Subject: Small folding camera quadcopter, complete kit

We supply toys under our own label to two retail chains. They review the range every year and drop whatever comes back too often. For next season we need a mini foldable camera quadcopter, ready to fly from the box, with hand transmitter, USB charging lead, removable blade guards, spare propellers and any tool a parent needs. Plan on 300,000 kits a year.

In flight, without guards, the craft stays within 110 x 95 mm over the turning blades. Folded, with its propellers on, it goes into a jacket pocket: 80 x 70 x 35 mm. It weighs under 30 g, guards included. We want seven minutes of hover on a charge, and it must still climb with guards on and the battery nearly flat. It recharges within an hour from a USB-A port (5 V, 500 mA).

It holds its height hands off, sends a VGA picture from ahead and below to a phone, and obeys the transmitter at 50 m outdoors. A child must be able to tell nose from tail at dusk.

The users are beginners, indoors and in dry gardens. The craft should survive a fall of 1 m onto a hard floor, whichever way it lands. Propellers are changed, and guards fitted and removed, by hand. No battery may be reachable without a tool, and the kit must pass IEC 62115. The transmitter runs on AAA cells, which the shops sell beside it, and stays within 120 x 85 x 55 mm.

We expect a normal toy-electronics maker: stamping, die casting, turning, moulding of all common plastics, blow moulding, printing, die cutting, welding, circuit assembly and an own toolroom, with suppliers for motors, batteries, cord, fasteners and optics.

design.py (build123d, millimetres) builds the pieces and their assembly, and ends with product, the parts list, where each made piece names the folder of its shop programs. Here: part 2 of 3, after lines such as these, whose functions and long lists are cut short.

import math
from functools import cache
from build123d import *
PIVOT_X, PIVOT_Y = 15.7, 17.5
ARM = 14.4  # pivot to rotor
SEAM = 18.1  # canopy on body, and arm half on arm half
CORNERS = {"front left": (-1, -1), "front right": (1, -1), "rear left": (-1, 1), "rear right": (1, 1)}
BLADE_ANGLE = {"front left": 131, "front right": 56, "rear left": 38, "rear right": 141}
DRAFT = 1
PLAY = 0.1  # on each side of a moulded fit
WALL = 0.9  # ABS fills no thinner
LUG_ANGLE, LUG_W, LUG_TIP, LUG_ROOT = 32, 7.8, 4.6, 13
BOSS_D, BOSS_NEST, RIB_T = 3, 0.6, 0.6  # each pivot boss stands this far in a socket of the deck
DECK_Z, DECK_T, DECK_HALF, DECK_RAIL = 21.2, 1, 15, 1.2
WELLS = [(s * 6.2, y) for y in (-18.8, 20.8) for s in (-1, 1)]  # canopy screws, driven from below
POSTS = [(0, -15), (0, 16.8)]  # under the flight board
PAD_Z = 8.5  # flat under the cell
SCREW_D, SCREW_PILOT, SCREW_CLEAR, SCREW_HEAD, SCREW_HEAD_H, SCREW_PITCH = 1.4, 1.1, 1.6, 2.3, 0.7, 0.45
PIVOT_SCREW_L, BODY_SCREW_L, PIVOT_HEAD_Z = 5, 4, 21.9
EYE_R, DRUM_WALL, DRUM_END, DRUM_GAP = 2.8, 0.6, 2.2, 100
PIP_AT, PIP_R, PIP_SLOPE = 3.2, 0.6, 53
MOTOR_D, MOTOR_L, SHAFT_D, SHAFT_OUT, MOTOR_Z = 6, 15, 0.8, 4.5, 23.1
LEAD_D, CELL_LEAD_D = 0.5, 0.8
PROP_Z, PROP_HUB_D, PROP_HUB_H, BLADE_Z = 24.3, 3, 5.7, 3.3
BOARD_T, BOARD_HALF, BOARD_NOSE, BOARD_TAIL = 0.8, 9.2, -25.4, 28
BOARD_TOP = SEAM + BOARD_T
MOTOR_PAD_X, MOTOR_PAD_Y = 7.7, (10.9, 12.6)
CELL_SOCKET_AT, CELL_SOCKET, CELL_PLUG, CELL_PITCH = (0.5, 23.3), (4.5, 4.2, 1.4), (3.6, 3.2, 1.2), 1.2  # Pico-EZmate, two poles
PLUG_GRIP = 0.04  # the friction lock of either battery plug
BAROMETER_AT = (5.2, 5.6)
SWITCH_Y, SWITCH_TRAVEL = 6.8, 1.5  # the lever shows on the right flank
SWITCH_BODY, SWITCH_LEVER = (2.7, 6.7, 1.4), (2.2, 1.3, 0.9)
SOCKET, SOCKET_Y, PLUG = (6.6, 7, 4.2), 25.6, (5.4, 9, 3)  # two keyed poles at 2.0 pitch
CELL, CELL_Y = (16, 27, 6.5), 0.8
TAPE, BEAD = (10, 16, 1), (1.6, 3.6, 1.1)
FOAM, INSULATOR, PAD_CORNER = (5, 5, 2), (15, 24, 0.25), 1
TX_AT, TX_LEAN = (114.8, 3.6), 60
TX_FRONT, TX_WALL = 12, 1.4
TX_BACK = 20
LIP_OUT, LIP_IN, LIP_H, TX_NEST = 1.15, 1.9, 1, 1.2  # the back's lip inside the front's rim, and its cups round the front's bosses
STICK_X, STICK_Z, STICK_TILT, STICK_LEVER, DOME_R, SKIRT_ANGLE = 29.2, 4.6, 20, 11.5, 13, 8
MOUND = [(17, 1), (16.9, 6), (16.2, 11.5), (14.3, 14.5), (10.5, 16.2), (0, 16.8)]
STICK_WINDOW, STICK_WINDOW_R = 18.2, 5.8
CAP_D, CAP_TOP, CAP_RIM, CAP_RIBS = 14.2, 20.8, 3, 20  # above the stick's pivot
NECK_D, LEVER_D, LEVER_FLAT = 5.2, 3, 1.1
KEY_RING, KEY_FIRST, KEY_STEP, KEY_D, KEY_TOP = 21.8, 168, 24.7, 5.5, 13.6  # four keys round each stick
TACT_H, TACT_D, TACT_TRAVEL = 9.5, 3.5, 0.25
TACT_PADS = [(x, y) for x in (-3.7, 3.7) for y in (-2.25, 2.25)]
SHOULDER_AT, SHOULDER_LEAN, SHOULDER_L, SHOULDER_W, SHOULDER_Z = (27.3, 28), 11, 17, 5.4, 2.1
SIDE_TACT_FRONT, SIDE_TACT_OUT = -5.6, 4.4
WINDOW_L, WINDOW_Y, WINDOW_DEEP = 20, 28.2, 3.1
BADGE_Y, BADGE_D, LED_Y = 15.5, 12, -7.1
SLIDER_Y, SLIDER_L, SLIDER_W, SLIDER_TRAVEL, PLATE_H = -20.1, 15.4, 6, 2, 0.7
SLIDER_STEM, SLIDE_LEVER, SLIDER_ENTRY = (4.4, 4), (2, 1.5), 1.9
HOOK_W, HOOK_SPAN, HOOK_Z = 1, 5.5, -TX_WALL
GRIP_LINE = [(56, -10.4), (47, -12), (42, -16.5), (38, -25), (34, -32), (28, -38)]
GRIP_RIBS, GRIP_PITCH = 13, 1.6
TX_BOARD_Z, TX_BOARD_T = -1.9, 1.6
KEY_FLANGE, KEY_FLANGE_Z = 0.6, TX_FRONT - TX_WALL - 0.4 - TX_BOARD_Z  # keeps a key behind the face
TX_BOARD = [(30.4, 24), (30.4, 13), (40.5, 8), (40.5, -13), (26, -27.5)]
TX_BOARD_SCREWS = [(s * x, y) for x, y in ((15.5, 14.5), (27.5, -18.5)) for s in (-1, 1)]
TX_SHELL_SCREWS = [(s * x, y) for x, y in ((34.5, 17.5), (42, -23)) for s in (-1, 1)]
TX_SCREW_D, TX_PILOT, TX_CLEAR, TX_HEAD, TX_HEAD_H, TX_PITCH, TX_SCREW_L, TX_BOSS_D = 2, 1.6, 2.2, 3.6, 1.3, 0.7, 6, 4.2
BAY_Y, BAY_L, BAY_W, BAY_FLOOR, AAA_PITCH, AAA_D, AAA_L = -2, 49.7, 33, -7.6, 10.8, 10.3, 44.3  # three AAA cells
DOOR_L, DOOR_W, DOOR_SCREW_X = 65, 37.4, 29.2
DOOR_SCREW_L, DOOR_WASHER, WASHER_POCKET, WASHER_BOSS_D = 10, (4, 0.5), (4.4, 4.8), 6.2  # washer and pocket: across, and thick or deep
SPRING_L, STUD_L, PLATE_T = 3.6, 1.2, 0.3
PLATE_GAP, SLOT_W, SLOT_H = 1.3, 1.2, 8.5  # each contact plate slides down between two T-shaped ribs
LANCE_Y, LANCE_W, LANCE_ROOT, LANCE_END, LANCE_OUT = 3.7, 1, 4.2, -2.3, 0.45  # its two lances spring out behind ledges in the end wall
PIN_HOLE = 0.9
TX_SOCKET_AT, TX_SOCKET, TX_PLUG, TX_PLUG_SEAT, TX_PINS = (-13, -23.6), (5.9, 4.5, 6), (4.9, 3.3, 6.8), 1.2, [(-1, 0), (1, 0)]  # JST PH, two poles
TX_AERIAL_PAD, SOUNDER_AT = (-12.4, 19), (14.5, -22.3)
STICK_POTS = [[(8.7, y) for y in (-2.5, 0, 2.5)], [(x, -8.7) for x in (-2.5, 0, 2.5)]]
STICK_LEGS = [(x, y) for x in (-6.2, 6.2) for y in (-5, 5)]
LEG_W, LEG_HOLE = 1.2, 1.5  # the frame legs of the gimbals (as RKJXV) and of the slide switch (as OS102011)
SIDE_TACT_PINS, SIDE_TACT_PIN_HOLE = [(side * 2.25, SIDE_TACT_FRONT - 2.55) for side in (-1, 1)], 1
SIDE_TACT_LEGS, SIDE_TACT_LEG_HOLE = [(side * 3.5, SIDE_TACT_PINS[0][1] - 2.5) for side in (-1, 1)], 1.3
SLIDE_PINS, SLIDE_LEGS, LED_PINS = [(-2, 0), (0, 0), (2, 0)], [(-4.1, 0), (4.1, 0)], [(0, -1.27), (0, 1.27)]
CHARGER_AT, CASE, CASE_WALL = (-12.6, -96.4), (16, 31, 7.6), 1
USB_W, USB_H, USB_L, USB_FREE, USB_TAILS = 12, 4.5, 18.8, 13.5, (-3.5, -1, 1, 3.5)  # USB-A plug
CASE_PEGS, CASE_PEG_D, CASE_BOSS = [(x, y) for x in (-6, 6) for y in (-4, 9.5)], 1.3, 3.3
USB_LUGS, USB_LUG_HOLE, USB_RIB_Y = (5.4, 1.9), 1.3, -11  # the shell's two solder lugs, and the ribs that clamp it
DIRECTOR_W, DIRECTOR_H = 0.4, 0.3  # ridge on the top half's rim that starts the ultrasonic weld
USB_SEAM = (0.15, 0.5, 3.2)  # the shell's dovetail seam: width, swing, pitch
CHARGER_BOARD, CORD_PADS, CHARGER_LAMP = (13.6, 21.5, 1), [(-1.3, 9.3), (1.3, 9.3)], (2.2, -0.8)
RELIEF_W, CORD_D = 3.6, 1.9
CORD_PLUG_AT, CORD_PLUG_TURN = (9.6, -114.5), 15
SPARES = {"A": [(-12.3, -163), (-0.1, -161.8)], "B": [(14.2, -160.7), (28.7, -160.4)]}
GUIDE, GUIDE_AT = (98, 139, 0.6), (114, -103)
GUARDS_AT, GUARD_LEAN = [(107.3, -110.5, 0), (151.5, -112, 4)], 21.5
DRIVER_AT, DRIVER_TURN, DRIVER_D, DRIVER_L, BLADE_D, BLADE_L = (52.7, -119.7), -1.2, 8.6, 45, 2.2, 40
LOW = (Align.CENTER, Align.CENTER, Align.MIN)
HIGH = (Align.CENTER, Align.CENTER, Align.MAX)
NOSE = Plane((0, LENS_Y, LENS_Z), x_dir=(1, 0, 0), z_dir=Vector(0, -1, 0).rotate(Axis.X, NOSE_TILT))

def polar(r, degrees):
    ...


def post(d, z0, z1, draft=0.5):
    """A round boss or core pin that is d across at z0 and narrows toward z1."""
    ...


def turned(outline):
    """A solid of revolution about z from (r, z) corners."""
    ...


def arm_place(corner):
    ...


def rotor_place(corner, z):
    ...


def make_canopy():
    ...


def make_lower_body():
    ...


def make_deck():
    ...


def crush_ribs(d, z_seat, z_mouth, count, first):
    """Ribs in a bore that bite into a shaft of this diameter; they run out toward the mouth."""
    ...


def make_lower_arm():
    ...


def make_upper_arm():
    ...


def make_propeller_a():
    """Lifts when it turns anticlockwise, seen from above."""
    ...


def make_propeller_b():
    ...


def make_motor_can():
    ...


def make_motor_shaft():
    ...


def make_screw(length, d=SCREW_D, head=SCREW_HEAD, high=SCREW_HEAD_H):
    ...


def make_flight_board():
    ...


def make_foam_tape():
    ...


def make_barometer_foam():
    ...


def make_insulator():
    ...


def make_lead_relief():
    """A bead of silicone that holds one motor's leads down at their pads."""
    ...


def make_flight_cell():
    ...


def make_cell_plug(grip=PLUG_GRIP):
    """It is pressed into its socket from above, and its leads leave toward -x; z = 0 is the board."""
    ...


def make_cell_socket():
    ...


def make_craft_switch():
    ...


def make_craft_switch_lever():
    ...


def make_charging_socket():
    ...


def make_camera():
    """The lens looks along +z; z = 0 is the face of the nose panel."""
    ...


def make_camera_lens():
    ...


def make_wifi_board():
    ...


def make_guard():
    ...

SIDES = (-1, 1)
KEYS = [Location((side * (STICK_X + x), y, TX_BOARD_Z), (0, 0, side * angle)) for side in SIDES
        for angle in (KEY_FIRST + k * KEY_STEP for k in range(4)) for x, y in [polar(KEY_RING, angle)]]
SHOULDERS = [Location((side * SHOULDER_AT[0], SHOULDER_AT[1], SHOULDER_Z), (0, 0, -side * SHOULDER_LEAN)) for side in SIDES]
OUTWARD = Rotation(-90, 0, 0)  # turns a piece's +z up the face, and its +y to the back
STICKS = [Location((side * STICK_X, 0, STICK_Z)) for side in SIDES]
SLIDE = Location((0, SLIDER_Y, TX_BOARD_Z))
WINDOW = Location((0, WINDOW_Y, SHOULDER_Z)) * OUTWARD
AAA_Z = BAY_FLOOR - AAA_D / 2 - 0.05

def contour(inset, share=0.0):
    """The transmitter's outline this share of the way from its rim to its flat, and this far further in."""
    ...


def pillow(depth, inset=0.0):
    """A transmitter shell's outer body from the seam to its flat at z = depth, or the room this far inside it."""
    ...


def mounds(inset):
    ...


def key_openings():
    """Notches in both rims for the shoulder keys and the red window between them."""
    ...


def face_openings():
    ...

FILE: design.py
@cache
def make_front_shell():
    with BuildPart() as grooves:  # the line round each grip, and its ribs
        with BuildSketch(Plane.XY.offset(1.5)):
            with BuildLine():
                line, beside = Spline(*GRIP_LINE), Spline(*[(x + 0.45, y - 0.45) for x, y in GRIP_LINE])
                Line(line @ 0, beside @ 0)
                Line(line @ 1, beside @ 1)
            make_face()
            for k in range(GRIP_RIBS):
                start = (line @ (0.32 + 0.53 * k / (GRIP_RIBS - 1))).X + 1.9
                with Locations((start, GRIP_LINE[1][1] - 2.6 - k * GRIP_PITCH)):
                    Rectangle(60 - start, 0.6, align=(Align.MIN, Align.CENTER))
            mirror(about=Plane.YZ)
        extrude(amount=TX_FRONT, dir=(0, 0, 1))
        add(pillow(TX_FRONT, 0.25), mode=Mode.SUBTRACT)
    with BuildPart() as fittings:
        with Locations(*TX_BOARD_SCREWS):
            add(post(TX_BOSS_D + 0.2, TX_FRONT, TX_BOARD_Z))
        with Locations(*TX_SHELL_SCREWS):
            add(post(TX_BOSS_D + 0.2, TX_FRONT, 0))
        with BuildSketch():  # stops behind the red window
            with Locations(*[(side * (WINDOW_L / 2 - 2), WINDOW_Y - WINDOW_DEEP - 0.75) for side in SIDES]):
                Rectangle(1, 1.3)
        extrude(amount=TX_FRONT, taper=-0.6)
        with Locations((0, 0, TX_FRONT - TX_WALL / 2)):
            Box(120, 90, 2, align=LOW, mode=Mode.SUBTRACT)
    with BuildPart() as collars:  # lips that follow the sticks' domes
        with BuildSketch(Plane.XY.offset(STICK_Z + 6)):
            with Locations(*[(side * STICK_X, 0) for side in SIDES]):
                RectangleRounded(STICK_WINDOW + 2, STICK_WINDOW + 2, STICK_WINDOW_R + 1)
        extrude(amount=MOUND[-2][1] - STICK_Z - 6.9, taper=-DRAFT)
        with Locations(*STICKS):
            Sphere(DOME_R + 0.35, mode=Mode.SUBTRACT)
    with BuildPart() as shell:
        add(pillow(TX_FRONT))
        add(mounds(0))
        add(pillow(TX_FRONT, TX_WALL), mode=Mode.SUBTRACT)
        add(mounds(TX_WALL), mode=Mode.SUBTRACT)
        split(bisect_by=Plane.XY)
        extrude(contour(LIP_OUT - PLAY), LIP_H + PLAY, dir=(0, 0, 1), mode=Mode.SUBTRACT)  # rebate for the back's lip
        add([fittings.part & pillow(TX_FRONT, TX_WALL / 2), collars.part])
        with Locations(*TX_BOARD_SCREWS):
            add(post(TX_BOSS_D, 0.5, TX_BOARD_Z))
            add(post(TX_PILOT, TX_BOARD_Z, TX_FRONT - TX_WALL), mode=Mode.SUBTRACT)
        with Locations(*TX_SHELL_SCREWS):
            add(post(TX_PILOT, 0, TX_FRONT - TX_WALL - 0.3), mode=Mode.SUBTRACT)
        with BuildSketch(Plane.XY.offset(TX_FRONT - 0.5)):  # raised plate round the slider
            with BuildLine():
                brow = ThreePointArc((16, -21.6), (0, -13), (-16, -21.6))
                Polyline(brow @ 1, (-12.5, -24.4), (12.5, -24.4), brow @ 0)
            make_face()
        extrude(amount=PLATE_H + 0.5, taper=20)
        with BuildSketch(Plane.XY.offset(TX_FRONT - 0.2)):
            with Locations((0, SLIDER_Y)):
                SlotOverall(SLIDER_L + 2 * SLIDER_ENTRY + 0.2, SLIDER_W + 0.5)
        extrude(amount=2, mode=Mode.SUBTRACT)
        with Locations((0, BADGE_Y, TX_FRONT)):
            r = BADGE_D / 2
            add(turned([(0, -0.3), (r, -0.3), (r, 0), (r - 0.6, 0.8), (r - 1.8, 0.9), (r - 2.2, 0.4), (0, 0.5)]))
        add([key_openings(), face_openings(), grooves.part], mode=Mode.SUBTRACT)
    return shell.part


def door_outline(grow):
    with BuildSketch() as outline:
        with Locations((0, BAY_Y)):
            RectangleRounded(DOOR_L + 2 * grow, DOOR_W + 2 * grow, 5 + grow)
    return outline.sketch


def lance_windows():
    """Slots in the bay's end walls; the contacts' lances catch behind the ledges where they end."""
    ledge = AAA_Z + LANCE_END - PLAY
    with BuildPart() as windows:
        for side in SIDES:
            single = side * AAA_PITCH  # the row of the contact with the solder tag; a bridge takes the other two
            rows = [single - LANCE_Y, single + LANCE_Y, side * LANCE_Y, -single - side * LANCE_Y]
            with BuildSketch(Plane.XY.offset(ledge)):
                with Locations(*[(side * (BAY_L / 2 + TX_WALL), BAY_Y + y) for y in rows]):
                    Rectangle(2 * TX_WALL, LANCE_W + 0.5)
            extrude(amount=BAY_FLOOR + TX_WALL - ledge, taper=-0.6)
    return windows.part


def back_openings():
    """Ways for the contacts' two solder tags, and the sounder's vents."""
    with BuildPart() as openings:
        with Locations(*[(side * (BAY_L / 2 - 0.8), BAY_Y + side * AAA_PITCH, BAY_FLOOR) for side in SIDES]):
            Box(1.6, 3, TX_WALL + 0.5, align=LOW)
        with Locations((SOUNDER_AT[0], SOUNDER_AT[1] - 2.4, -TX_BACK)):
            with GridLocations(2.8, 2.8, 5, 2):
                Cylinder(0.8, 10)
    return openings.part


@cache
def make_back_shell():
    ledge = TX_WALL - TX_BACK
    with BuildPart() as fittings:
        with Locations(*TX_SHELL_SCREWS):
            add(post(TX_HEAD + 3.2, -TX_BACK, 0))
        extrude(door_outline(TX_WALL).moved(Location((0, 0, -TX_BACK))), 2 * TX_WALL)
        with Locations(*[(side * DOOR_SCREW_X, BAY_Y) for side in SIDES]):
            add(post(TX_BOSS_D, ledge, ledge + DOOR_SCREW_L + 1))
            add(post(WASHER_BOSS_D, ledge, ledge + WASHER_POCKET[1] + 1))
        with BuildSketch(Plane.XY.offset(ledge)):
            with Locations((0, BAY_Y)):
                RectangleRounded(BAY_L + 2 * TX_WALL + 0.2, BAY_W + 2 * TX_WALL + 0.2, 1.5)
        extrude(amount=BAY_FLOOR + 1.2 - ledge, taper=0.5)
    with BuildPart() as lip:
        extrude(contour(LIP_OUT), LIP_H, dir=(0, 0, 1))
        extrude(contour(LIP_IN), LIP_H, dir=(0, 0, 1), mode=Mode.SUBTRACT)
        with Locations((0, WINDOW_Y)):
            Box(WINDOW_L + 4, 2 * WINDOW_DEEP, 4 * LIP_H, mode=Mode.SUBTRACT)  # clear of the red window's ears
    with BuildPart() as hollow:  # the wall grows toward the seam, to carry the lip
        loft([contour(LIP_IN).moved(Location((0, 0, 4))), contour(LIP_IN + 0.3).moved(Location((0, 0, -TX_BACK)))])
        add(pillow(-TX_BACK, TX_WALL), mode=Mode.INTERSECT)
    with BuildPart() as shell:
        add(pillow(-TX_BACK))
        add(hollow.part, mode=Mode.SUBTRACT)
        split(bisect_by=Plane.XY, keep=Keep.BOTTOM)
        add(fittings.part & pillow(-TX_BACK, TX_WALL / 2))
        extrude(door_outline(0.15).moved(Location((0, 0, ledge))), -3, mode=Mode.SUBTRACT)
        with BuildSketch(Plane.XY.offset(BAY_FLOOR)):
            with Locations((0, BAY_Y)):
                Rectangle(BAY_L, BAY_W)
        extrude(amount=ledge - BAY_FLOOR, taper=-0.5, mode=Mode.SUBTRACT)
        with Locations((0, BAY_Y, BAY_FLOOR)):
            with GridLocations(1, AAA_PITCH, 1, 2):
                Box(BAY_L - 2 * SLOT_W - 1, 1, 2.8, align=HIGH)  # between the cells
        for side in SIDES:  # T-shaped ribs, behind which the contact plates slide down
            with BuildSketch(Plane.XY.offset(BAY_FLOOR)):
                with Locations(*[(side * (BAY_L / 2 - SLOT_W - 0.5), BAY_Y + row * AAA_PITCH) for row in (-1.5, side / 2, 1.5)]):
                    Rectangle(1, PLATE_GAP + 1.5)
                    with Locations((side * SLOT_W, 0)):
                        Rectangle(2 * SLOT_W, PLATE_GAP - 2 * PLAY)
            extrude(amount=-SLOT_H, taper=0.5)
        add(lip.part)
        with Locations(*TX_SHELL_SCREWS):
            nest, rim = TX_BOSS_D / 2 + PLAY / 2, TX_BOSS_D / 2 + 1.05
            add(turned([(nest, 0), (rim, 0), (rim - 0.05, TX_NEST), (nest + 0.4, TX_NEST), (nest + 0.02, TX_NEST - 0.4)]))
            add(post(TX_HEAD + 0.8, -TX_BACK - 1, -TX_WALL), mode=Mode.SUBTRACT)
            Cylinder(TX_CLEAR / 2, 2 * TX_WALL, align=HIGH, mode=Mode.SUBTRACT)
        with Locations(*[(side * DOOR_SCREW_X, BAY_Y) for side in SIDES]):
            add(post(WASHER_POCKET[0], ledge, ledge + WASHER_POCKET[1]), mode=Mode.SUBTRACT)
            add(post(TX_PILOT, ledge + WASHER_POCKET[1], ledge + DOOR_SCREW_L - 0.3), mode=Mode.SUBTRACT)
        add([key_openings(), back_openings(), lance_windows()], mode=Mode.SUBTRACT)
    return shell.part


def make_battery_door():
    with BuildPart() as door:
        extrude(door_outline(0), TX_WALL)
        chamfer(door.edges().group_by(Axis.Z)[-1], 0.3)
        with Locations(*[(side * DOOR_SCREW_X, BAY_Y) for side in SIDES]):
            add(turned([(0, 0), (TX_HEAD / 2 + PLAY, 0), (TX_CLEAR / 2, (TX_HEAD - TX_CLEAR) / 2 + PLAY), (TX_CLEAR / 2, TX_WALL), (0, TX_WALL)]), mode=Mode.SUBTRACT)
    return door.part


def make_door_screw():
    """Countersunk; z = 0 is the top of its head."""
    d, sink = TX_SCREW_D, (TX_HEAD - TX_SCREW_D) / 2
    with BuildPart() as screw:
        add(turned([(0, -DOOR_SCREW_L), (0.3 * d, -DOOR_SCREW_L), (d / 2, 0.4 * d - DOOR_SCREW_L), (d / 2, -sink - PLAY), (TX_HEAD / 2, -PLAY), (TX_HEAD / 2, 0), (0, 0)]))
        with BuildSketch():
            Rectangle(1.8, 0.45)
            Rectangle(0.45, 1.8)
        extrude(amount=-0.8, mode=Mode.SUBTRACT)
    return screw.part


def make_door_washer():
    """The door screw forms its own thread in it."""
    r, bore, thick = DOOR_WASHER[0] / 2, TX_PILOT / 2, DOOR_WASHER[1]
    return turned([(bore, 0), (r, 0), (r, thick), (bore, thick)])


def make_aaa_cell():
    r = AAA_D / 2
    with BuildPart() as cell:
        add(turned([(0, 0), (r - 0.4, 0), (r, 0.5), (r, 42.6), (r - 0.4, 43.1), (1.85, 43.1), (1.85, AAA_L), (0, AAA_L)]))
    return cell.part


def make_contact(spring=None, stud=None):
    """A bought battery contact: its plate stands on z = 0, with the conical spring and the stud at these y. +x points to the bay's floor."""
    places = [y for y in (spring, stud) if y is not None]
    middle, wide = sum(places) / len(places), len(places) * AAA_PITCH - PLATE_GAP
    with BuildPart() as contact:
        with Locations((0, middle)):
            Box(AAA_D + 0.1, wide, PLATE_T, align=LOW)
            with GridLocations(1, wide - PLATE_T, 1, 2):
                Box(AAA_D + 0.1, PLATE_T, SLOT_W, align=LOW)  # turned edges that fill the bay's slots
        for y in (min(places) - LANCE_Y, max(places) + LANCE_Y):
            with Locations((LANCE_ROOT, y)):
                Box(LANCE_ROOT - LANCE_END + PLAY, LANCE_W + PLAY, PLATE_T, align=(Align.MAX, Align.CENTER, Align.MIN), mode=Mode.SUBTRACT)
            with BuildSketch(Plane.XZ.offset(-y)):
                Polygon((LANCE_END, -LANCE_OUT), (LANCE_ROOT, 0), (LANCE_ROOT, PLATE_T), (LANCE_END, PLATE_T - LANCE_OUT), align=None)
            extrude(amount=LANCE_W / 2, both=True)
        if len(places) == 1:
            with Locations((AAA_D / 2 + 1, middle)):
                Box(2.4, 2, PLATE_T, align=LOW)  # solder tag
        if spring is not None:
            with Locations((0, spring, PLATE_T)):
                add(turned([(2.5, 0), (3, 0), (2, SPRING_L + 0.2), (1.5, SPRING_L + 0.2)]))
        if stud is not None:
            with Locations((0, stud, PLATE_T)):
                Cone(2.4, 1.6, STUD_L, align=LOW)
    return contact.part


def make_battery_plug(grip=PLUG_GRIP):
    """z = 0 is the board's underside, and +z points away from it."""
    with BuildPart() as plug:
        with Locations((0, 0, TX_PLUG_SEAT)):
            Box(TX_PLUG[0] + grip, *TX_PLUG[1:], align=LOW)
            with Locations((0, TX_PLUG[1] / 2)):
                Box(1.6, TX_SOCKET[1] - TX_PLUG[1], TX_PLUG[2], align=LOW)  # key
        chamfer(plug.faces().sort_by(Axis.Z)[0].edges(), 0.25)
    return plug.part


def make_battery_socket():
    with BuildPart() as socket:
        Box(*TX_SOCKET, align=LOW)
        add(make_battery_plug(0), mode=Mode.SUBTRACT)
        with Locations(*TX_PINS):
            Box(0.5, 0.5, 2.6, align=HIGH)
    return socket.part


def red_cap(length, low, crest):
    """The hollow red lens of a shoulder key or of the window; +z points out of the rim."""
    with BuildPart() as cap:
        for inset, mode in ((0, Mode.ADD), (1, Mode.SUBTRACT)):
            with BuildPart(mode=mode) as body:
                with BuildSketch(Plane.XY.offset(low)):
                    RectangleRounded(length - 2 * inset, SHOULDER_W - 2 * inset, 1.6 - inset)
                extrude(amount=8, taper=DRAFT)
                with Locations((0, 0, crest - length * 1.3)):
                    Cylinder(length * 1.3 - inset, 10, rotation=(90, 0, 0), mode=Mode.INTERSECT)
                if not inset:
                    fillet(body.faces().sort_by(Axis.Z)[-1].edges(), 0.8)
    return cap.part


def ears(length, low):
    """The two tabs of a red cap that stay behind the rim."""
    with BuildPart() as tabs:
        with BuildSketch(Plane.XY.offset(low)):
            with Locations(*[(side * (length / 2 + 0.4), 0.6) for side in SIDES]):
                Rectangle(2.4, 2.4)
        extrude(amount=1.1)
    return tabs.part


def make_shoulder_key():
    low, seat, bore = SIDE_TACT_FRONT + 0.5, SIDE_TACT_FRONT + SIDE_TACT_OUT, TACT_D / 2 + 0.15
    with BuildPart() as key:
        add([red_cap(SHOULDER_L, low, 2.2), ears(SHOULDER_L, low)])
        with Locations((0, 0, low)):  # socket that rests on the switch's plunger
            Box(TACT_D + 2.4, SHOULDER_W - 1, 1.4 - low, align=LOW)
        add(turned([(0, low), (bore + 0.05, low), (bore, seat), (1.3, seat), (1.25, 1.1), (0, 1.1)]), mode=Mode.SUBTRACT)
    return key.part


def make_red_window():
    with BuildPart() as window:
        add([red_cap(WINDOW_L, -WINDOW_DEEP, 2.1), ears(WINDOW_L, -WINDOW_DEEP)])
    return window.part


def make_face_key():
    r, flange, seat = KEY_D / 2, KEY_FLANGE_Z, TACT_H
    top, bore = KEY_TOP - TX_BOARD_Z, TACT_D / 2 + PLAY
    with BuildPart() as key:  # z = 0 is the board; the socket's funnel finds the plunger as the board comes down on it
        add(turned([(0, top - 0.35), (r - 1.5, top - 0.25), (r - 0.5, top), (r - 0.05, top - 0.4), (r, flange), (r + KEY_FLANGE, flange), (r + KEY_FLANGE, flange - 0.9),
                    (r, flange - 0.9), (r - 0.05, seat - 0.8), (bore + 0.4, seat - 0.8), (bore, seat - 0.2), (bore, seat), (1.45, seat), (1.4, top - 1.5), (0, top - 1.5)]))
    return key.part


def make_tact_body():
    with BuildPart() as body:
        Box(6, 6, 3.5, align=LOW)
        with Locations(*TACT_PADS):
            Box(1.6, 0.7, 0.3, align=LOW)
        with Locations((0, 0, 3.5)):
            Cylinder(TACT_D / 2 + 0.1, 2.6, mode=Mode.SUBTRACT)
    return body.part


def make_plunger(low, top):
    with BuildPart() as plunger:
        with Locations((0, 0, low)):
            Cylinder(TACT_D / 2, top - low, align=LOW)
        chamfer(plunger.edges().group_by(Axis.Z)[-1], 0.15)
    return plunger.part


def make_side_tact_body():
    """A right-angle tactile switch, in the shoulder key's frame."""
    drop = SHOULDER_Z - TX_BOARD_Z
    with BuildPart() as body:
        with Locations((0, drop / 2 - 1.5, SIDE_TACT_FRONT)):
            Box(7.4, drop + 3, 4, align=HIGH)
        with Locations(*[(x, drop / 2, SIDE_TACT_FRONT) for x, _ in SIDE_TACT_LEGS]):
            Box(0.4, drop, 6.6, align=HIGH)  # cheeks of its bracket
        with Locations((0, 0, SIDE_TACT_FRONT)):
            Cylinder(TACT_D / 2 + 0.1, 2.6, mode=Mode.SUBTRACT)
        for places, wide in ((SIDE_TACT_PINS, 0.7), (SIDE_TACT_LEGS, 1)):
            with Locations(*[(x, drop + 1.2, z) for x, z in places]):
                Box(0.4, 2.6, wide)
    return body.part


def make_stick_base():
    """A two-axis gimbal with its two potentiometers and centring springs; the origin is its pivot."""
    drop = STICK_Z - TX_BOARD_Z
    with BuildPart() as base:
        with Locations((0, 0, -drop)):
            Box(13, 13, drop + 4, align=LOW)
            with Locations((8.1, 0), Location((0, -8.1), 90)):
                Box(3.2, 9.4, drop + 3.5, align=LOW)
            with Locations(*STICK_POTS[0], *STICK_POTS[1]):
                Box(0.5, 0.5, 2.6, align=HIGH)
            with Locations(*STICK_LEGS):
                Box(0.5, LEG_W, 2.6, align=HIGH)
        Cylinder(3.55, 9.2, rotation=(0, 90, 0), mode=Mode.SUBTRACT)
        with Locations((0, 0, 1)):
            Box(9.2, 7.1, 3, align=LOW, mode=Mode.SUBTRACT)
    return base.part


def make_stick_cradle():
    """Rocks about x in the gimbal; the lever rocks about y in its slot."""
    with BuildPart() as cradle:
        Cylinder(3.5, 9.1, rotation=(0, 90, 0))
        Cylinder(2.05, 3.1, rotation=(90, 0, 0), mode=Mode.SUBTRACT)
        Box(6.6, 3.1, 4, align=LOW, mode=Mode.SUBTRACT)
    return cradle.part


def make_stick_lever():
    with BuildPart() as lever:
        Cylinder(2, 3, rotation=(90, 0, 0))
        Cylinder(LEVER_D / 2, STICK_LEVER, align=LOW)
        with Locations((LEVER_FLAT, 0, STICK_LEVER)):
            Box(1, 3, 5.2, align=(Align.MIN, Align.CENTER, Align.MAX), mode=Mode.SUBTRACT)
    return lever.part


def make_stick_knob():
    """Cap, neck and dome are one moulding; the dome stays behind the lip of its window."""
    r, neck, bore, hub, inner, rim = CAP_D / 2, NECK_D / 2, LEVER_D / 2 + 0.05, STICK_LEVER - 4.5, DOME_R - 1.1, CAP_TOP - CAP_RIM
    with BuildPart() as knob:
        with BuildSketch(Plane.XZ):
            with BuildLine():
                foot, root = (neck + 0.2, math.sqrt(DOME_R ** 2 - (neck + 0.2) ** 2)), (2.7, math.sqrt(inner ** 2 - 2.7 ** 2))
                RadiusArc(foot, polar(DOME_R, SKIRT_ANGLE), DOME_R)
                Line(polar(DOME_R, SKIRT_ANGLE), polar(inner, SKIRT_ANGLE))
                RadiusArc(polar(inner, SKIRT_ANGLE), root, -inner)
                Polyline(root, (2.6, hub), (bore + 0.2, hub), (bore, hub + 0.3), (bore, STICK_LEVER), (1.1, STICK_LEVER), (1, rim), (0, rim), (0, CAP_TOP - 1))
                RadiusArc((0, CAP_TOP - 1), (3.8, CAP_TOP - 0.2), -9)
                Polyline((3.8, CAP_TOP - 0.2), (4.1, CAP_TOP), (r - 0.5, CAP_TOP - 0.7), (r - 0.05, CAP_TOP - 1.2), (r, rim), (neck + 0.5, rim - 0.15), (neck, rim - 0.7), foot)
            make_face()
        revolve(axis=Axis.Z)
        with Locations((LEVER_FLAT, 0, hub + 0.3)):
            Box(0.8, 2.4, STICK_LEVER - hub - 0.3, align=(Align.MIN, Align.CENTER, Align.MIN))  # flat, as on the lever
        add(crush_ribs(LEVER_D, STICK_LEVER, hub + 0.3, 3, 60))
        with PolarLocations(5.5, CAP_RIBS):
            with Locations(Location((0, 0, CAP_TOP - 0.35), (0, 15.6, 0))):
                Box(2.3, 0.7, 0.5, mode=Mode.SUBTRACT)
    return knob.part


def make_slide_body():
    with BuildPart() as body:
        Box(8.6, 4.4, 4.5, align=LOW)
        with Locations((0, 0, 4.5)):
            Box(2.2 + SLIDER_TRAVEL, 1.7, 2, mode=Mode.SUBTRACT)
        with Locations(*SLIDE_PINS):
            Box(0.4, 0.5, 2.6, align=HIGH)
        with Locations(*SLIDE_LEGS):
            Box(0.4, LEG_W, 2.6, align=HIGH)
    return body.part


def make_slide_lever():
    with BuildPart() as lever:
        with Locations((SLIDER_TRAVEL / 2, 0, 3.55)):
            Box(*SLIDE_LEVER, 4.95, align=LOW)
    return lever.part


def make_slider():
    """z = 0 is the floor of its recess in the face."""
    low = TX_BOARD_Z + 5.7 - (TX_FRONT - 0.2)
    with BuildPart() as slider:
        with BuildSketch(Plane.XY.offset(PLAY)):
            SlotOverall(SLIDER_L, SLIDER_W)
        extrude(amount=1.3)
        fillet(slider.edges().group_by(Axis.Z)[-1], 0.4)
        with BuildSketch(Plane.XY.offset(1.4)):
            RectangleRounded(4.6, 4.4, 0.4)
        extrude(amount=1.2, taper=8)
        with Locations((0, 0, 2.6)):
            with GridLocations(0.9, 1, 4, 1):
                Box(0.3, 5, 0.3, rotation=(0, 45, 0), mode=Mode.SUBTRACT)
        with BuildSketch(Plane.XY.offset(PLAY)):  # stem, with a socket for the switch's lever
            RectangleRounded(*SLIDER_STEM, 0.5)
        extrude(amount=low - PLAY, taper=0.6)
        with Locations((0, 0, HOOK_Z)):  # hooks behind the face
            Box(HOOK_W, HOOK_SPAN, 1.2, align=HIGH)
        with BuildSketch(Plane.XY.offset(low)):
            Rectangle(SLIDE_LEVER[0] + 0.3, SLIDE_LEVER[1] + 0.4)
        extrude(amount=3.1, taper=0.6, mode=Mode.SUBTRACT)
        with BuildSketch(Plane.XY.offset(low)):  # funnel
            Rectangle(SLIDE_LEVER[0] + 1.4, SLIDE_LEVER[1] + 1.4)
        extrude(amount=1, taper=35, mode=Mode.SUBTRACT)
        with BuildSketch(Plane.XY.offset(low + 3.1)):
            Rectangle(1.6, 1.3)
        extrude(amount=1.2 - low - 3.1, taper=0.6, mode=Mode.SUBTRACT)
    return slider.part


def make_led():
    high = TX_FRONT + 1 - TX_BOARD_Z
    with BuildPart() as led:
        with Locations((0, 0, high)):
            Cylinder(1.5, 5, align=HIGH)
        fillet(led.edges().group_by(Axis.Z)[-1], 1.4)
        with Locations((0, 0, high - 5)):
            Cylinder(1.9, 1, align=LOW)
            Cylinder(1.8, high - 5, align=HIGH)  # spacer
        with Locations(*LED_PINS):
            Box(0.5, 0.5, 2.6, align=HIGH)
    return led.part


def placed(place, points):
    return [tuple((place * Location(p)).position)[:2] for p in points]


def tx_outline():
    with BuildSketch() as plan:
        Polygon(*reversed(TX_BOARD), *[(-x, y) for x, y in TX_BOARD], align=None)
        fillet(plan.vertices(), 1.5)
    return plan.sketch


def make_transmitter_board():
    pins = [p for stick in STICKS for p in placed(stick, STICK_POTS[0] + STICK_POTS[1])]
    pins += placed(SLIDE, SLIDE_PINS) + placed(Location((0, LED_Y)), LED_PINS) + placed(Location(TX_SOCKET_AT), TX_PINS)
    legs = [p for stick in STICKS for p in placed(stick, STICK_LEGS)] + placed(SLIDE, SLIDE_LEGS)
    with BuildPart() as board:
        extrude(tx_outline(), TX_BOARD_T)
        with Locations(*TX_BOARD_SCREWS):
            Hole(TX_CLEAR / 2)
        with Locations(*pins):
            Hole(PIN_HOLE / 2)
        with Locations(*legs):
            Hole(LEG_HOLE / 2)
        for shoulder in SHOULDERS:
            with Locations(*placed(shoulder, SIDE_TACT_PINS)):
                Hole(SIDE_TACT_PIN_HOLE / 2)
            with Locations(*placed(shoulder, SIDE_TACT_LEGS)):
                Hole(SIDE_TACT_LEG_HOLE / 2)
    return board.part


# ---------------------------------------------------------------- charging lead, screwdriver, guide
USB_BACK = USB_L - USB_FREE - CASE[1] / 2
USB_LUG_AT = [(side * USB_LUGS[0], USB_BACK + USB_LUGS[1]) for side in SIDES]


def case_notches():
    with BuildPart() as notches:
        with Locations((0, -CASE[1] / 2, 0)):
            Box(USB_W + 0.06, 2 * CASE_WALL + 1, USB_H)
        with Locations((0, CASE[1] / 2, 0)):
            Box(RELIEF_W, 2 * CASE_WALL + 1, RELIEF_W - 0.6)
    return notches.part


def case_half(board):
    """Either half of the case, open side up, with its ledges at z = board; z = 0 is the seam."""
    deep = CASE[2] / 2
    with BuildPart() as half:
        with BuildSketch():
            RectangleRounded(CASE[0], CASE[1], 1.4)
        extrude(amount=-deep, taper=2)
        fillet(half.edges().group_by(Axis.Z)[0], 0.7)
        with BuildSketch():
            RectangleRounded(CASE[0] - 2 * CASE_WALL, CASE[1] - 2 * CASE_WALL, 0.6)
        extrude(amount=CASE_WALL - deep, taper=2, mode=Mode.SUBTRACT)
        with Locations(*[(x - math.copysign(2.1, x), y, board) for x, y in CASE_PEGS]):
            Box(1.2, 1, deep - CASE_WALL + board, align=HIGH)  # ledges that hold the board
        with Locations(*CASE_PEGS):
            Box(CASE_BOSS, CASE_BOSS, deep - CASE_WALL, align=HIGH)
        with Locations((0, USB_RIB_Y, -USB_H / 2)):  # rib that clamps the plug's shell
            Box(CASE[0] - CASE_WALL, CASE_WALL, deep - CASE_WALL - USB_H / 2, align=HIGH)
        add(case_notches(), mode=Mode.SUBTRACT)
    return half.part


def make_charger_top():
    r = CASE_PEG_D / 2 - 0.05  # the pegs only locate the halves under the horn
    with BuildPart() as top:
        add(case_half(-PLAY))
        with Locations(*CASE_PEGS):
            add(turned([(0, 0), (r, 0), (r, 1.7), (r - 0.2, 2), (0, 2)]))
        with BuildSketch(Plane.XZ):  # energy directors; they melt into the bottom half's rim
            with GridLocations(CASE[0] - CASE_WALL, 1, 2, 1):
                Polygon((-DIRECTOR_W / 2, 0), (DIRECTOR_W / 2, 0), (0, DIRECTOR_H), align=None)
        extrude(amount=CASE[1] / 2 - CASE_WALL, both=True)
    return top.part


def make_charger_bottom():
    with BuildPart() as bottom:
        add(case_half(-CHARGER_BOARD[2]))
        with Locations(*CASE_PEGS):
            Cylinder(CASE_PEG_D / 2, 2.4, align=HIGH, mode=Mode.SUBTRACT)
        with Locations(CHARGER_LAMP):
            Hole(1)  # window of the lamp
    return bottom.part


def charger_outline():
    with BuildSketch() as plan:
        with Locations((0, USB_BACK)):
            Rectangle(*CHARGER_BOARD[:2], align=(Align.CENTER, Align.MIN))
        with Locations(*CASE_PEGS):
            Rectangle(CASE_BOSS + 0.4, CASE_BOSS + 0.4, mode=Mode.SUBTRACT)
        fillet(plan.vertices(), 0.5)
    return plan.sketch


def make_charger_board():
    with BuildPart() as board:
        extrude(charger_outline(), CHARGER_BOARD[2])
        with Locations(*USB_LUG_AT):
            Hole(USB_LUG_HOLE / 2)
    return board.part

def make_usb_shell():
    """In the charger's frame."""
    with BuildPart() as shell:
        with BuildSketch(Plane.XZ.offset(-USB_BACK)):
            RectangleRounded(USB_W, USB_H, 0.5)
            RectangleRounded(USB_W - 0.6, USB_H - 0.6, 0.2, mode=Mode.SUBTRACT)
        extrude(amount=USB_L)
        with Locations((0, USB_BACK - USB_L + 6.2, 0)):
            with GridLocations(5.6, 1, 2, 1):
                Box(2.3, 2.3, 2 * USB_H, mode=Mode.SUBTRACT)
        with Locations((0, USB_BACK - USB_L + 11.3, USB_H / 2)):
            with GridLocations(5.6, 1, 2, 1):
                Box(2.6, 1.4, 0.3, mode=Mode.SUBTRACT)
        wide, swing, pitch = USB_SEAM
        with BuildSketch(Plane.XY.offset(USB_H / 2)):
            with BuildLine():
                tooth = [(0, 0.15), (swing, 0), (swing, 0.5), (0, 0.35), (0, 0.65), (-swing, 0.5), (-swing, 1), (0, 0.85)]
                start = USB_BACK - USB_L + pitch
                seam = Polyline((0, start - pitch), *[(x, start + (k + 0.8 * t) * pitch) for k in range(4) for x, t in tooth], (0, USB_BACK))
            add(Face(seam.wire().offset_2d(wide / 2)))
        extrude(amount=0.1, dir=(0, 0, -1), mode=Mode.SUBTRACT)
        for x, y in USB_LUG_AT:  # lugs, cranked in from the sides and soldered through the board
            with Locations((math.copysign((USB_W / 2 + USB_LUGS[0] - 0.15) / 2, x), USB_BACK, 0)):
                Box(USB_W / 2 - USB_LUGS[0] + 0.15, 0.3, 1.6, align=(Align.CENTER, Align.MIN, Align.MIN))
            with Locations((x, USB_BACK, 0)):
                Box(0.3, USB_LUGS[1] + 0.6, 1.6, align=(Align.CENTER, Align.MIN, Align.MIN))
            with Locations((x, y, 0)):
                Box(0.3, 1.2, CHARGER_BOARD[2] + 0.7, align=HIGH)
    return shell.part


def make_usb_insert():
    with BuildPart() as insert:
        with BuildSketch(Plane.XZ.offset(-USB_BACK)):
            RectangleRounded(USB_W - 0.6, USB_H - 0.6, 0.2)
        extrude(amount=USB_L - 0.3)
        with Locations((0, USB_BACK - USB_L, 0)):
            Box(USB_W, 18, USB_H, align=HIGH, mode=Mode.SUBTRACT)
        with Locations(*[(x, USB_BACK + 1.4, 0) for x in USB_TAILS]):
            Box(1, 3.2, 0.2, align=LOW)
    return insert.part


def make_cord_relief():
    """Moulded on the cord; the case's end wall sits in its neck."""
    with BuildPart() as relief:
        y = CASE[1] / 2 - CASE_WALL - 1.3
        for wide, long in ((5.6, 1.1), (RELIEF_W, CASE_WALL + 0.25), (5.8, 1.8), (3.4, 0.8), (4.8, 1.2), (3, 0.7), (4, 1.2)):
            with BuildSketch(Plane.XZ.offset(-y)):
                RectangleRounded(wide, min(wide - 0.6, 4.6), 0.6)
                Circle(CORD_D / 2, mode=Mode.SUBTRACT)
            extrude(amount=-long)
            y += long
    return relief.part


def make_cord_plug():
    with BuildPart() as plug:
        Box(*PLUG, align=(Align.CENTER, Align.MAX, Align.CENTER))
        chamfer(plug.edges().filter_by(Axis.Y).group_by(Axis.Z)[-1], 0.9)
        with Locations((0, -PLUG[1], PLUG[2] / 2)):
            Box(1.2, 11, 1.4, mode=Mode.SUBTRACT)  # keyway
        with Locations((-1, -PLUG[1], 0), (1, -PLUG[1], 0)):
            Box(0.8, 9, 0.8, mode=Mode.SUBTRACT)
        with BuildSketch(Plane.XZ):
            RectangleRounded(PLUG[0] - 1.2, PLUG[2], 1.2)
        extrude(amount=-4.5, taper=4)
    return plug.part


def make_driver_handle():
    r = DRIVER_D / 2
    with BuildPart() as handle:
        add(turned([(BLADE_D / 2, 0), (r - 1.2, 0), (r, 1.2), (r, 3.2), (r - 1.5, 5), (r - 1.5, 10), (r - 0.6, 11), (r - 0.6, 13), (r, 14.5),
                    (r, DRIVER_L - 1), (r - 1, DRIVER_L), (0, DRIVER_L), (0, 14), (BLADE_D / 2, 14)]))
        with Locations((0, 0, 15.5)):
            with PolarLocations(r + 0.3, 8, 22.5):
                Cylinder(1, DRIVER_L, align=LOW, mode=Mode.SUBTRACT)
    return handle.part


def make_driver_blade():
    with BuildPart() as blade:
        add(turned([(0, -BLADE_L), (0.3, -BLADE_L), (BLADE_D / 2, 1.8 - BLADE_L), (BLADE_D / 2, 14), (0, 14)]))
        with Locations((0, 0, -BLADE_L)):
            with PolarLocations(1.05, 4, 45):
                Box(1, 1, 8, rotation=(0, 0, 45), mode=Mode.SUBTRACT)  # PH00 cross
    return blade.part


def make_guide():
    """A leaflet, folded along its left edge."""
    wide, long, thick = GUIDE
    with BuildPart() as guide:
        Box(wide, long, thick, align=LOW)
        fillet(guide.edges().filter_by(Axis.Y).group_by(Axis.X)[0], 0.45 * thick)
        with Locations((thick / 2, 0, thick / 2)):
            Box(wide, long, 0.04, mode=Mode.SUBTRACT)
    return guide.part


# ---------------------------------------------------------------- places
def set_down(place, shape, z=0.0):
    """The place, raised or lowered until the shape rests at height z."""
    return Location((0, 0, z - shape.moved(place).bounding_box().min.Z)) * place


def propeller_place(corner):
    return Location(rotor_place(corner, PROP_Z).position, (0, 0, BLADE_ANGLE[corner]))


FLIPPED = Rotation(0, 180, 0)
A_CORNERS, B_CORNERS = ("front left", "rear right"), ("front right", "rear left")
CELL_Z, WIFI_Z = PAD_Z + TAPE[2], DECK_Z + DECK_T + TAPE[2]
CRAFT_SWITCH = Location((BOARD_HALF - SWITCH_BODY[0] / 2 + 0.2, SWITCH_Y, SEAM))
CELL_JACK = Location((*CELL_SOCKET_AT, BOARD_TOP))
BATTERY_JACK = Location((*TX_SOCKET_AT, TX_BOARD_Z - TX_BOARD_T)) * FLIPPED
CHARGER = Location((*CHARGER_AT, CASE[2] / 2))
CORD_PLUG = Location((*CORD_PLUG_AT, PLUG[2] / 2), (0, 0, CORD_PLUG_TURN))
DRIVER = Location((*DRIVER_AT, DRIVER_D / 2), (0, 0, DRIVER_TURN)) * OUTWARD


def bay_end(side, row):
    """A contact's place on an end wall of the battery bay."""
    return Location(Plane((side * BAY_L / 2, BAY_Y + row * AAA_PITCH, AAA_Z), x_dir=(0, 0, 1), z_dir=(-side, 0, 0)))


def aaa_place(row):
    return bay_end(1 if row else -1, row) * Location((0, 0, PLATE_T + SPRING_L))


if __name__ == "__main__":
    TX = set_down(Location((*TX_AT, 0), (TX_LEAN, 0, 0)), pillow(-TX_BACK))
    lower_arm, upper_arm, can, shaft = make_lower_arm(), make_upper_arm(), make_motor_can(), make_motor_shaft()
    propeller_a, propeller_b, guard, tape = make_propeller_a(), make_propeller_b(), make_guard(), make_foam_tape()
    pivot_screw, body_screw = make_screw(PIVOT_SCREW_L), make_screw(BODY_SCREW_L)
    tx_screw, door_screw, bead = make_screw(TX_SCREW_L, TX_SCREW_D, TX_HEAD, TX_HEAD_H), make_door_screw(), make_lead_relief()
    tact_body, tact_plunger, face_key = make_tact_body(), make_plunger(2.7, TACT_H), make_face_key()
    side_body, side_plunger, shoulder_key = make_side_tact_body(), make_plunger(SIDE_TACT_FRONT - 0.8, SIDE_TACT_FRONT + SIDE_TACT_OUT), make_shoulder_key()
    stick_base, stick_lever, stick_knob = make_stick_base(), make_stick_lever(), make_stick_knob()
    stick_cradle, aaa, door_washer = make_stick_cradle(), make_aaa_cell(), make_door_washer()
    assembly = Compound(children=[
        Location() * make_lower_body(),  # Lower body-1
        Location() * make_deck(),  # Deck-1
        Location() * make_canopy(),  # Canopy-1
        *[arm_place(c) * lower_arm for c in CORNERS],  # Lower arm
        *[arm_place(c) * upper_arm for c in CORNERS],  # Upper arm
        *[rotor_place(c, MOTOR_Z) * can for c in CORNERS],  # Motor can
        *[rotor_place(c, MOTOR_Z) * shaft for c in CORNERS],  # Motor shaft
        *[propeller_place(c) * propeller_a for c in A_CORNERS],  # Propeller A
        *[propeller_place(c) * propeller_b for c in B_CORNERS],  # Propeller B
        *[Location((sx * PIVOT_X, sy * PIVOT_Y, PIVOT_HEAD_Z)) * pivot_screw for sx, sy in CORNERS.values()],  # Pivot screw
        *[Location((x, y, BOARD_TOP)) * body_screw for x, y in POSTS],  # Body screw
        *[Location((x, y, SEAM - WALL)) * FLIPPED * body_screw for x, y in WELLS],  # Body screw
        Location((0, 0, SEAM)) * make_flight_board(),  # Flight board-1
        *[Location((sx * (MOTOR_PAD_X - BEAD[0] / 4), sy * sum(MOTOR_PAD_Y) / 2, BOARD_TOP)) * bead for sx, sy in CORNERS.values()],  # Lead relief
        CRAFT_SWITCH * make_craft_switch(),  # Power switch-1
        CRAFT_SWITCH * make_craft_switch_lever(),  # Power switch lever-1
        Location((0, SOCKET_Y, SEAM)) * make_charging_socket(),  # Charging socket-1
        CELL_JACK * make_cell_socket(),  # Cell socket-1
        CELL_JACK * make_cell_plug(),  # Cell plug-1
        Location((0, CELL_Y, PAD_Z)) * tape,  # Foam tape-1
        Location((0, 0, DECK_Z + DECK_T)) * tape,  # Foam tape-2
        Location((0, CELL_Y, CELL_Z)) * make_flight_cell(),  # Flight cell-1
        Location((0, CELL_Y - 1.3, CELL_Z + CELL[2])) * make_insulator(),  # Insulator-1
        Location((*BAROMETER_AT, DECK_Z - FOAM[2])) * make_barometer_foam(),  # Barometer foam-1
        Location((0, 0, WIFI_Z)) * make_wifi_board(),  # WiFi board-1
        NOSE.location * make_camera(),  # Camera-1
        NOSE.location * make_camera_lens(),  # Camera lens-1
        *[Location((x, y, 0), (0, 0, 90)) * propeller_a for x, y in SPARES["A"]],  # Propeller A
        *[Location((x, y, 0), (0, 0, 90)) * propeller_b for x, y in SPARES["B"]],  # Propeller B
        Location(GUIDE_AT) * make_guide(),  # Guide-1
        *[set_down(Location((x, y, 0), (0, 0, turn)) * Rotation(0, -GUARD_LEAN, 0), guard, GUIDE[2]) * guard for x, y, turn in GUARDS_AT],  # Guard
        TX * make_front_shell(),  # Front shell-1
        TX * make_back_shell(),  # Back shell-1
        TX * Location((0, 0, -TX_BACK)) * make_battery_door(),  # Battery door-1
        TX * Location((0, 0, TX_BOARD_Z - TX_BOARD_T)) * make_transmitter_board(),  # Transmitter board-1
        *[TX * p * stick_base for p in STICKS],  # Stick gimbal
        *[TX * p * stick_cradle for p in STICKS],  # Stick cradle
        *[TX * p * stick_lever for p in STICKS],  # Stick lever
        *[TX * p * stick_knob for p in STICKS],  # Stick knob
        *[TX * p * tact_body for p in KEYS],  # Key switch
        *[TX * p * tact_plunger for p in KEYS],  # Key plunger
        *[TX * p * face_key for p in KEYS],  # Face key
        *[TX * p * OUTWARD * side_body for p in SHOULDERS],  # Shoulder switch
        *[TX * p * OUTWARD * side_plunger for p in SHOULDERS],  # Shoulder plunger
        *[TX * p * OUTWARD * shoulder_key for p in SHOULDERS],  # Shoulder key
        TX * WINDOW * make_red_window(),  # Red window-1
        TX * SLIDE * make_slide_body(),  # Slide switch-1
        TX * SLIDE * make_slide_lever(),  # Slide switch lever-1
        TX * Location((SLIDER_TRAVEL / 2, SLIDER_Y, TX_FRONT - 0.2)) * make_slider(),  # Slider-1
        TX * Location((0, LED_Y, TX_BOARD_Z)) * make_led(),  # Indicator LED-1
        TX * BATTERY_JACK * make_battery_socket(),  # Battery socket-1
        TX * BATTERY_JACK * make_battery_plug(),  # Battery plug-1
        TX * bay_end(-1, 0) * make_contact(spring=0, stud=-AAA_PITCH),  # Bridge contact-1
        TX * bay_end(1, -1) * make_contact(spring=0, stud=AAA_PITCH),  # Bridge contact B-1
        TX * bay_end(1, 1) * make_contact(spring=0),  # Minus contact-1
        TX * bay_end(-1, -1) * make_contact(stud=0),  # Plus contact-1
        *[TX * aaa_place(row) * aaa for row in (-1, 0, 1)],  # AAA cell
        *[TX * Location((x, y, TX_BOARD_Z - TX_BOARD_T)) * FLIPPED * tx_screw for x, y in TX_BOARD_SCREWS],  # Transmitter screw
        *[TX * Location((x, y, -TX_WALL)) * FLIPPED * tx_screw for x, y in TX_SHELL_SCREWS],  # Transmitter screw
        *[TX * Location((side * DOOR_SCREW_X, BAY_Y, -TX_BACK)) * FLIPPED * door_screw for side in SIDES],  # Door screw
        *[TX * Location((side * DOOR_SCREW_X, BAY_Y, TX_WALL - TX_BACK + WASHER_POCKET[1] - DOOR_WASHER[1])) * door_washer for side in SIDES],  # Door washer
        CHARGER * make_charger_bottom(),  # Charger bottom-1
        CHARGER * FLIPPED * make_charger_top(),  # Charger top-1
        CHARGER * Location((0, 0, -CHARGER_BOARD[2])) * make_charger_board(),  # Charger board-1
        CHARGER * make_usb_shell(),  # USB shell-1
        CHARGER * make_usb_insert(),  # USB insert-1
        CHARGER * make_cord_relief(),  # Cord relief-1
        CORD_PLUG * make_cord_plug(),  # Cord plug-1
        DRIVER * make_driver_handle(),  # Screwdriver handle-1
        DRIVER * make_driver_blade(),  # Screwdriver blade-1
    ])

    def copies(name, first, last=None):
        return [f"{name}-{k}" for k in (range(first, last + 1) if last else range(1, first + 1))]

    def at(place, point=(0, 0, 0)):
        return [round(v, 3) for v in (place * Location(point)).position]

    def way(place, direction):
        return [round(v, 5) for v in (place * Location(direction)).position - place.position]

    def run(body, place, *stations):
        """Stations of a cable, each a point and a direction in that place's frame."""
        return [[body, at(place, point), way(place, direction)] for point, direction in stations]

    def made(folder, material, finish, **more):
        return {"folder": folder, "material": material, "finish": finish, **more}

    def bought(name, material, finish, grams, **more):
        return {"bought": name, "material": material, "finish": finish, "grams": grams, **more}

    def screw(d, length, pitch, grams, head="pan head"):
        return bought(f"thread-forming screw for plastics {d} x {length}, {head}, cross recess", "steel, nickel plated", "nickel", grams,
                      threads=[{"male": True, "d": d, "pitch": -pitch, "from": [0, 0, 0], "to": [0, 0, -length]}])

    def put(names, direction=None, travel=30):
        step = {"put": [names] if isinstance(names, str) else names}
        return {**step, "from": list(direction), "travel": travel} if direction else step

    def motor_leads(corner, colours):
        """From the brush cap up the duct, along the arm, round the boss inside the drum, and in a slack loop to the board's pads.
        They pass the boss on the side away from the fold's stop, so folding draws 2.8 mm out of the loop, and nothing buckles."""
        (sx, sy), leads = CORNERS[corner], []
        out, lug = sx * sy, Location((sx * PIVOT_X, sy * PIVOT_Y, 0), (0, 0, 90 - sx * 90 + sx * sy * LUG_ANGLE))
        cap, riser, wrap, bend = MOTOR_Z - MOTOR_L + 0.4, ARM - 3.5, BOSS_D / 2 + 0.3, 3 * LEAD_D
        for colour, y, z, pad_y, loop in zip(colours, (0.3 * out, -0.3 * out), (SEAM + 0.15, SEAM + 0.7), MOTOR_PAD_Y, (1.9, bend)):
            over, far = z + 2.1, MOTOR_PAD_X - 2.4
            leads.append({"d": LEAD_D, "finish": f"{colour} plastic", "through": [
                *run(f"{corner} arm", arm_place(corner), ((riser + 2 * bend, y, cap), DOWN), ((riser + bend, y, cap - bend), (-1, 0, 0)), ((riser, y, cap), UP),
                     ((riser, y, z - bend), UP), ((riser - bend, y, z), (-1, 0, 0)), ((PIP_AT + 0.4, 0.1 * out, z), (-1, 0, 0)),
                     *[((*polar(wrap, angle * out), z), (*polar(1, (angle + 90) * out), 0)) for angle in (45, 80, 112)]),
                *run("frame", lug, ((-EYE_R - 0.6, 1.1 * out, z + 0.3), (-1, 0, 0.4))),
                *run("frame", HERE, ((sx * BOARD_HALF, sy * (pad_y + 2 * loop - 0.3), over), (-sx, -0.2 * sy, 0)), ((sx * far, sy * (pad_y + 2 * loop), over), (-sx, 0, 0)),
                     ((sx * (far - loop), sy * (pad_y + loop), over), (0, -sy, 0)), ((sx * far, sy * pad_y, over - 0.4), (sx, 0, -0.4)),
                     ((sx * MOTOR_PAD_X, sy * pad_y, BOARD_TOP + LEAD_D / 2), (sx, 0, 0)))]})
        return leads

    def cell_lead(colour, x, rise, pole):
        """From the cell's taped end past the rear well, up beside the board's tongue, and into the plug."""
        z, y = CELL_Z + 2.6, CELL_SOCKET_AT[1] + pole * CELL_PITCH / 2
        return {"d": CELL_LEAD_D, "finish": f"{colour} plastic", "through": run(
            "frame", HERE, ((x, CELL_Y + CELL[1] / 2, z), (0, 1, 0)), ((x, rise[1] - 3.4, z), (0, 1, 0)), ((rise[0], rise[1], z + 3.6), UP), ((*rise, BOARD_TOP - 1.6), UP),
            ((rise[0] + 2.6, (rise[1] + y) / 2, BOARD_TOP + 1), (1, -0.5, 0)), ((CELL_SOCKET_AT[0] - CELL_SOCKET[0] / 2, y, BOARD_TOP + 0.9), (1, 0, 0)))}

    def battery_lead(colour, side):
        """From a contact's tag to the plug, by a loop in the grip that lets the back shell be held 40 mm off."""
        tag, top = (side * (BAY_L / 2 - PLATE_T), BAY_Y + side * AAA_PITCH, BAY_FLOOR + 2), TX_BOARD_Z - TX_BOARD_T - TX_PLUG_SEAT - TX_PLUG[2]
        x, y = TX_SOCKET_AT[0] + side * TX_PINS[1][0], TX_SOCKET_AT[1]
        return {"d": CELL_LEAD_D, "finish": f"{colour} plastic", "through": run(
            "frame", TX, (tag, (side, 0, 0)), ((side * 34, tag[1] + 3, -7), (side, 0.3, 0)), ((side * 43, min(tag[1], 0) - 1, -8), (0, -1, 0)),
            ((side * 34, -19, -11), (-side, -0.6, -0.3)), ((side * 24, y, top - 2.6), (-side, 0, 0)), ((x + side * 2.6, y, top - 2.6), (-side, 0, 0)), ((x, y, top), UP))}

    def laid_cord(points):
        """Stations of a cord that lies loose through these points."""
        ahead, behind = points[1:] + points[-1:], points[:1] + points[:-1]
        return [["frame", list(p), [round(v, 3) for v in (Vector(a) - Vector(b)).normalized()]] for p, a, b in zip(points, ahead, behind)]

    UP, DOWN, HERE = (0, 0, 1), (0, 0, -1), Location()
    FACE, BACK = way(TX, UP), way(TX, DOWN)
    BLACK, WHITE, RED_CLEAR = "#161616 plastic", "#f2f1f6 plastic", "#a01018 plastic"
    MOTOR = "coreless motor 6 x 15, shaft 0.8, 3.7 V, 50000 rpm, 0.8 A"
    CAMERA_UNIT, USB = "camera module 0.3 MP with lens and flex", "USB-A plug for a board's edge, with two shell lugs, 1.5 A"
    CRAFT_SLIDE, TX_SLIDE = "slide switch SPDT, surface mount, side lever, 1.5 mm travel, 0.3 A", "slide switch SS-12F23, upright lever, 2 mm travel, 0.3 A"
    TACT, SIDE_TACT = "tactile switch 6 x 6 x 9.5, surface mount, 1.6 N", "tactile switch 6 x 6, right angle, 1.6 N"
    GIMBAL, DRIVER_UNIT = "thumb joystick, two 10k potentiometers, spring centred", "screwdriver PH00 x 40"
    PROPELLERS = dict(zip(A_CORNERS + B_CORNERS, copies("Propeller A", 2) + copies("Propeller B", 2)))
    ARMS = list(enumerate(CORNERS, 1))
    CONTACTS = ["Bridge contact-1", "Bridge contact B-1", "Minus contact-1", "Plus contact-1"]
    FOLD_SENSE = {corner: -sx * sy for corner, (sx, sy) in CORNERS.items()}
    # Blade angles from x at which an arm folds clear of the canopy and of its neighbour.
    STOWED = {"front left": 135, "front right": 45, "rear left": 135, "rear right": 45}

    def stow(corner, folded):
        return (STOWED[corner] - BLADE_ANGLE[corner] + 90) % 180 - 90 - FOLD_SENSE[corner] * folded

    def spin(turns):
        return {f"{c} rotor": (360 if c in A_CORNERS else -360) * turns for c in CORNERS}

    # The charging cord, in the hank in which it is packed.
    HANK = [(-12.6, -75, 3.8), (-11, -68, 3.4), (-5, -62.5, 2), (2, -61.5, 1.1), (7.5, -68, 1.1), (8, -82, 1.1), (4, -92, 1.1), (0.2, -101.5, 1.1), (6, -108, 1.1),
            (12.8, -103, 1.1), (12.3, -94, 1.1), (10.2, -83, 1.1), (16, -73, 1.1), (21, -61, 1.1), (17, -46, 1.1), (7, -36.5, 1.1), (-1, -42, 1.1), (1.5, -59, 3.2), (6.2, -82, 2.2),
            (2, -92, 3), (-1.2, -104, 3.1), (4.5, -112, 4.1), (13, -108, 4.1), (13.5, -97, 3.2), (11.2, -83, 3), (16.5, -71, 3.2), (20, -60, 3.2), (15.5, -48.5, 3.2),
            (8, -43.5, 3.2), (2.5, -50, 3.6), (5, -66, 4.2), (8.6, -82, 3.4), (7, -94, 3), (7, -103, 2)]
    # The twist tie round the hank's waist.
    TIE = [(4.2, -82.6, 0.5), (4.2, -82, 3.6), (8.4, -82, 5.4), (12.8, -82.6, 4), (15.5, -83.4, 1.6), (19.5, -84, 0.6), (20, -87.2, 0.6), (12.8, -89.5, 0.6)]

    product = {
        "name": "S9 mini folding camera quadcopter, with transmitter and kit",
        "yearly": 300000,
        "pieces": {
            "Lower body": made("lower_body", "ABS", BLACK),
            "Deck": made("deck", "ABS", BLACK),
            "Canopy": made("canopy", "ABS", "#cf1620 plastic"),
            "Lower arm": made("lower_arm", "PA6", BLACK),
            "Upper arm": made("upper_arm", "PA6", BLACK),
            "Propeller A": made("propeller_a", "PA6", "#262626 plastic"),
            "Propeller B": made("propeller_b", "PA6", "#262626 plastic"),
            "Guard": made("guard", "PP", BLACK),
            "Flight board": made("flight_board", "FR4", "green"),
            "Foam tape": made("foam_tape", "foam", "white foam"),
            "Barometer foam": made("barometer_foam", "foam", "black foam"),
            "Insulator": made("insulator", "PET", "clear"),
            "Motor can": bought(MOTOR, "steel, nickel plated", "nickel", 1.6),
            "Motor shaft": bought(MOTOR, "stainless steel", "steel", 0.07),
            "Pivot screw": screw(SCREW_D, PIVOT_SCREW_L, SCREW_PITCH, 0.07),
            "Body screw": screw(SCREW_D, BODY_SCREW_L, SCREW_PITCH, 0.06),
            "Lead relief": bought("bead of neutral-cure silicone, a strain relief", "silicone", "white rubber", 0.01),
            "Power switch": bought(CRAFT_SLIDE, "steel, PA6", "nickel", 0.08),
            "Power switch lever": bought(CRAFT_SLIDE, "pom", BLACK, 0.01),
            "Charging socket": bought("socket, 2 keyed poles, 2.0 pitch, surface mount, 2 A", "PA6", "white plastic", 0.15),
            "Flight cell": bought("lithium polymer pouch cell 651625, 3.7 V, 200 mAh, 25C, with protection board", "foil pouch, lithium polymer", "silver foil", 5.2),
            "Cell socket": bought("socket Pico-EZmate, 2 keyed poles, 1.2 pitch, surface mount, 3 A", "LCP", BLACK, 0.02),
            "Cell plug": bought("plug Pico-EZmate, 2 keyed poles, 1.2 pitch, 3 A, on the cell's leads", "PA6", BLACK, 0.02),
            "WiFi board": bought("WiFi video module 2.4 GHz, 3.7 V 0.2 A, with printed aerial", "FR4, steel shield", "#1d4f8c plastic", 1.1),
            "Camera": bought(CAMERA_UNIT, "PC", BLACK, 0.3),
            "Camera lens": bought(CAMERA_UNIT, "glass", "#20283c plastic", 0.01),
            "Front shell": made("front_shell", "ABS", WHITE),
            "Back shell": made("back_shell", "ABS", WHITE),
            "Battery door": made("battery_door", "ABS", WHITE),
            "Transmitter board": made("transmitter_board", "FR4", "green"),
            "Stick knob": made("stick_knob", "ABS", BLACK),
            "Face key": made("face_key", "ABS", BLACK),
            "Slider": made("slider", "ABS", BLACK),
            "Shoulder key": made("shoulder_key", "PC", RED_CLEAR),
            "Red window": made("red_window", "PC", RED_CLEAR),
            "Stick gimbal": bought(GIMBAL, "steel, pom", "zinc steel", 3.4),
            "Stick cradle": bought(GIMBAL, "pom", BLACK, 0.35),
            "Stick lever": bought(GIMBAL, "pom", BLACK, 0.15),
            "Key switch": bought(TACT, "pa6", BLACK, 0.25),
            "Key plunger": bought(TACT, "pom", "grey plastic", 0.09),
            "Shoulder switch": bought(SIDE_TACT, "pa6", BLACK, 0.4),
            "Shoulder plunger": bought(SIDE_TACT, "pom", "grey plastic", 0.05),
            "Slide switch": bought(TX_SLIDE, "zinc steel", "zinc steel", 0.37),
            "Slide switch lever": bought(TX_SLIDE, "pom", BLACK, 0.04),
            "Indicator LED": bought("LED 3 mm, red, 20 mA, on a spacer", "epoxy", "#c01020 plastic", 0.2),
            "Battery socket": bought("socket JST PH, 2 keyed poles, 2.0 pitch, upright, 2 A", "PA6", "white plastic", 0.12),
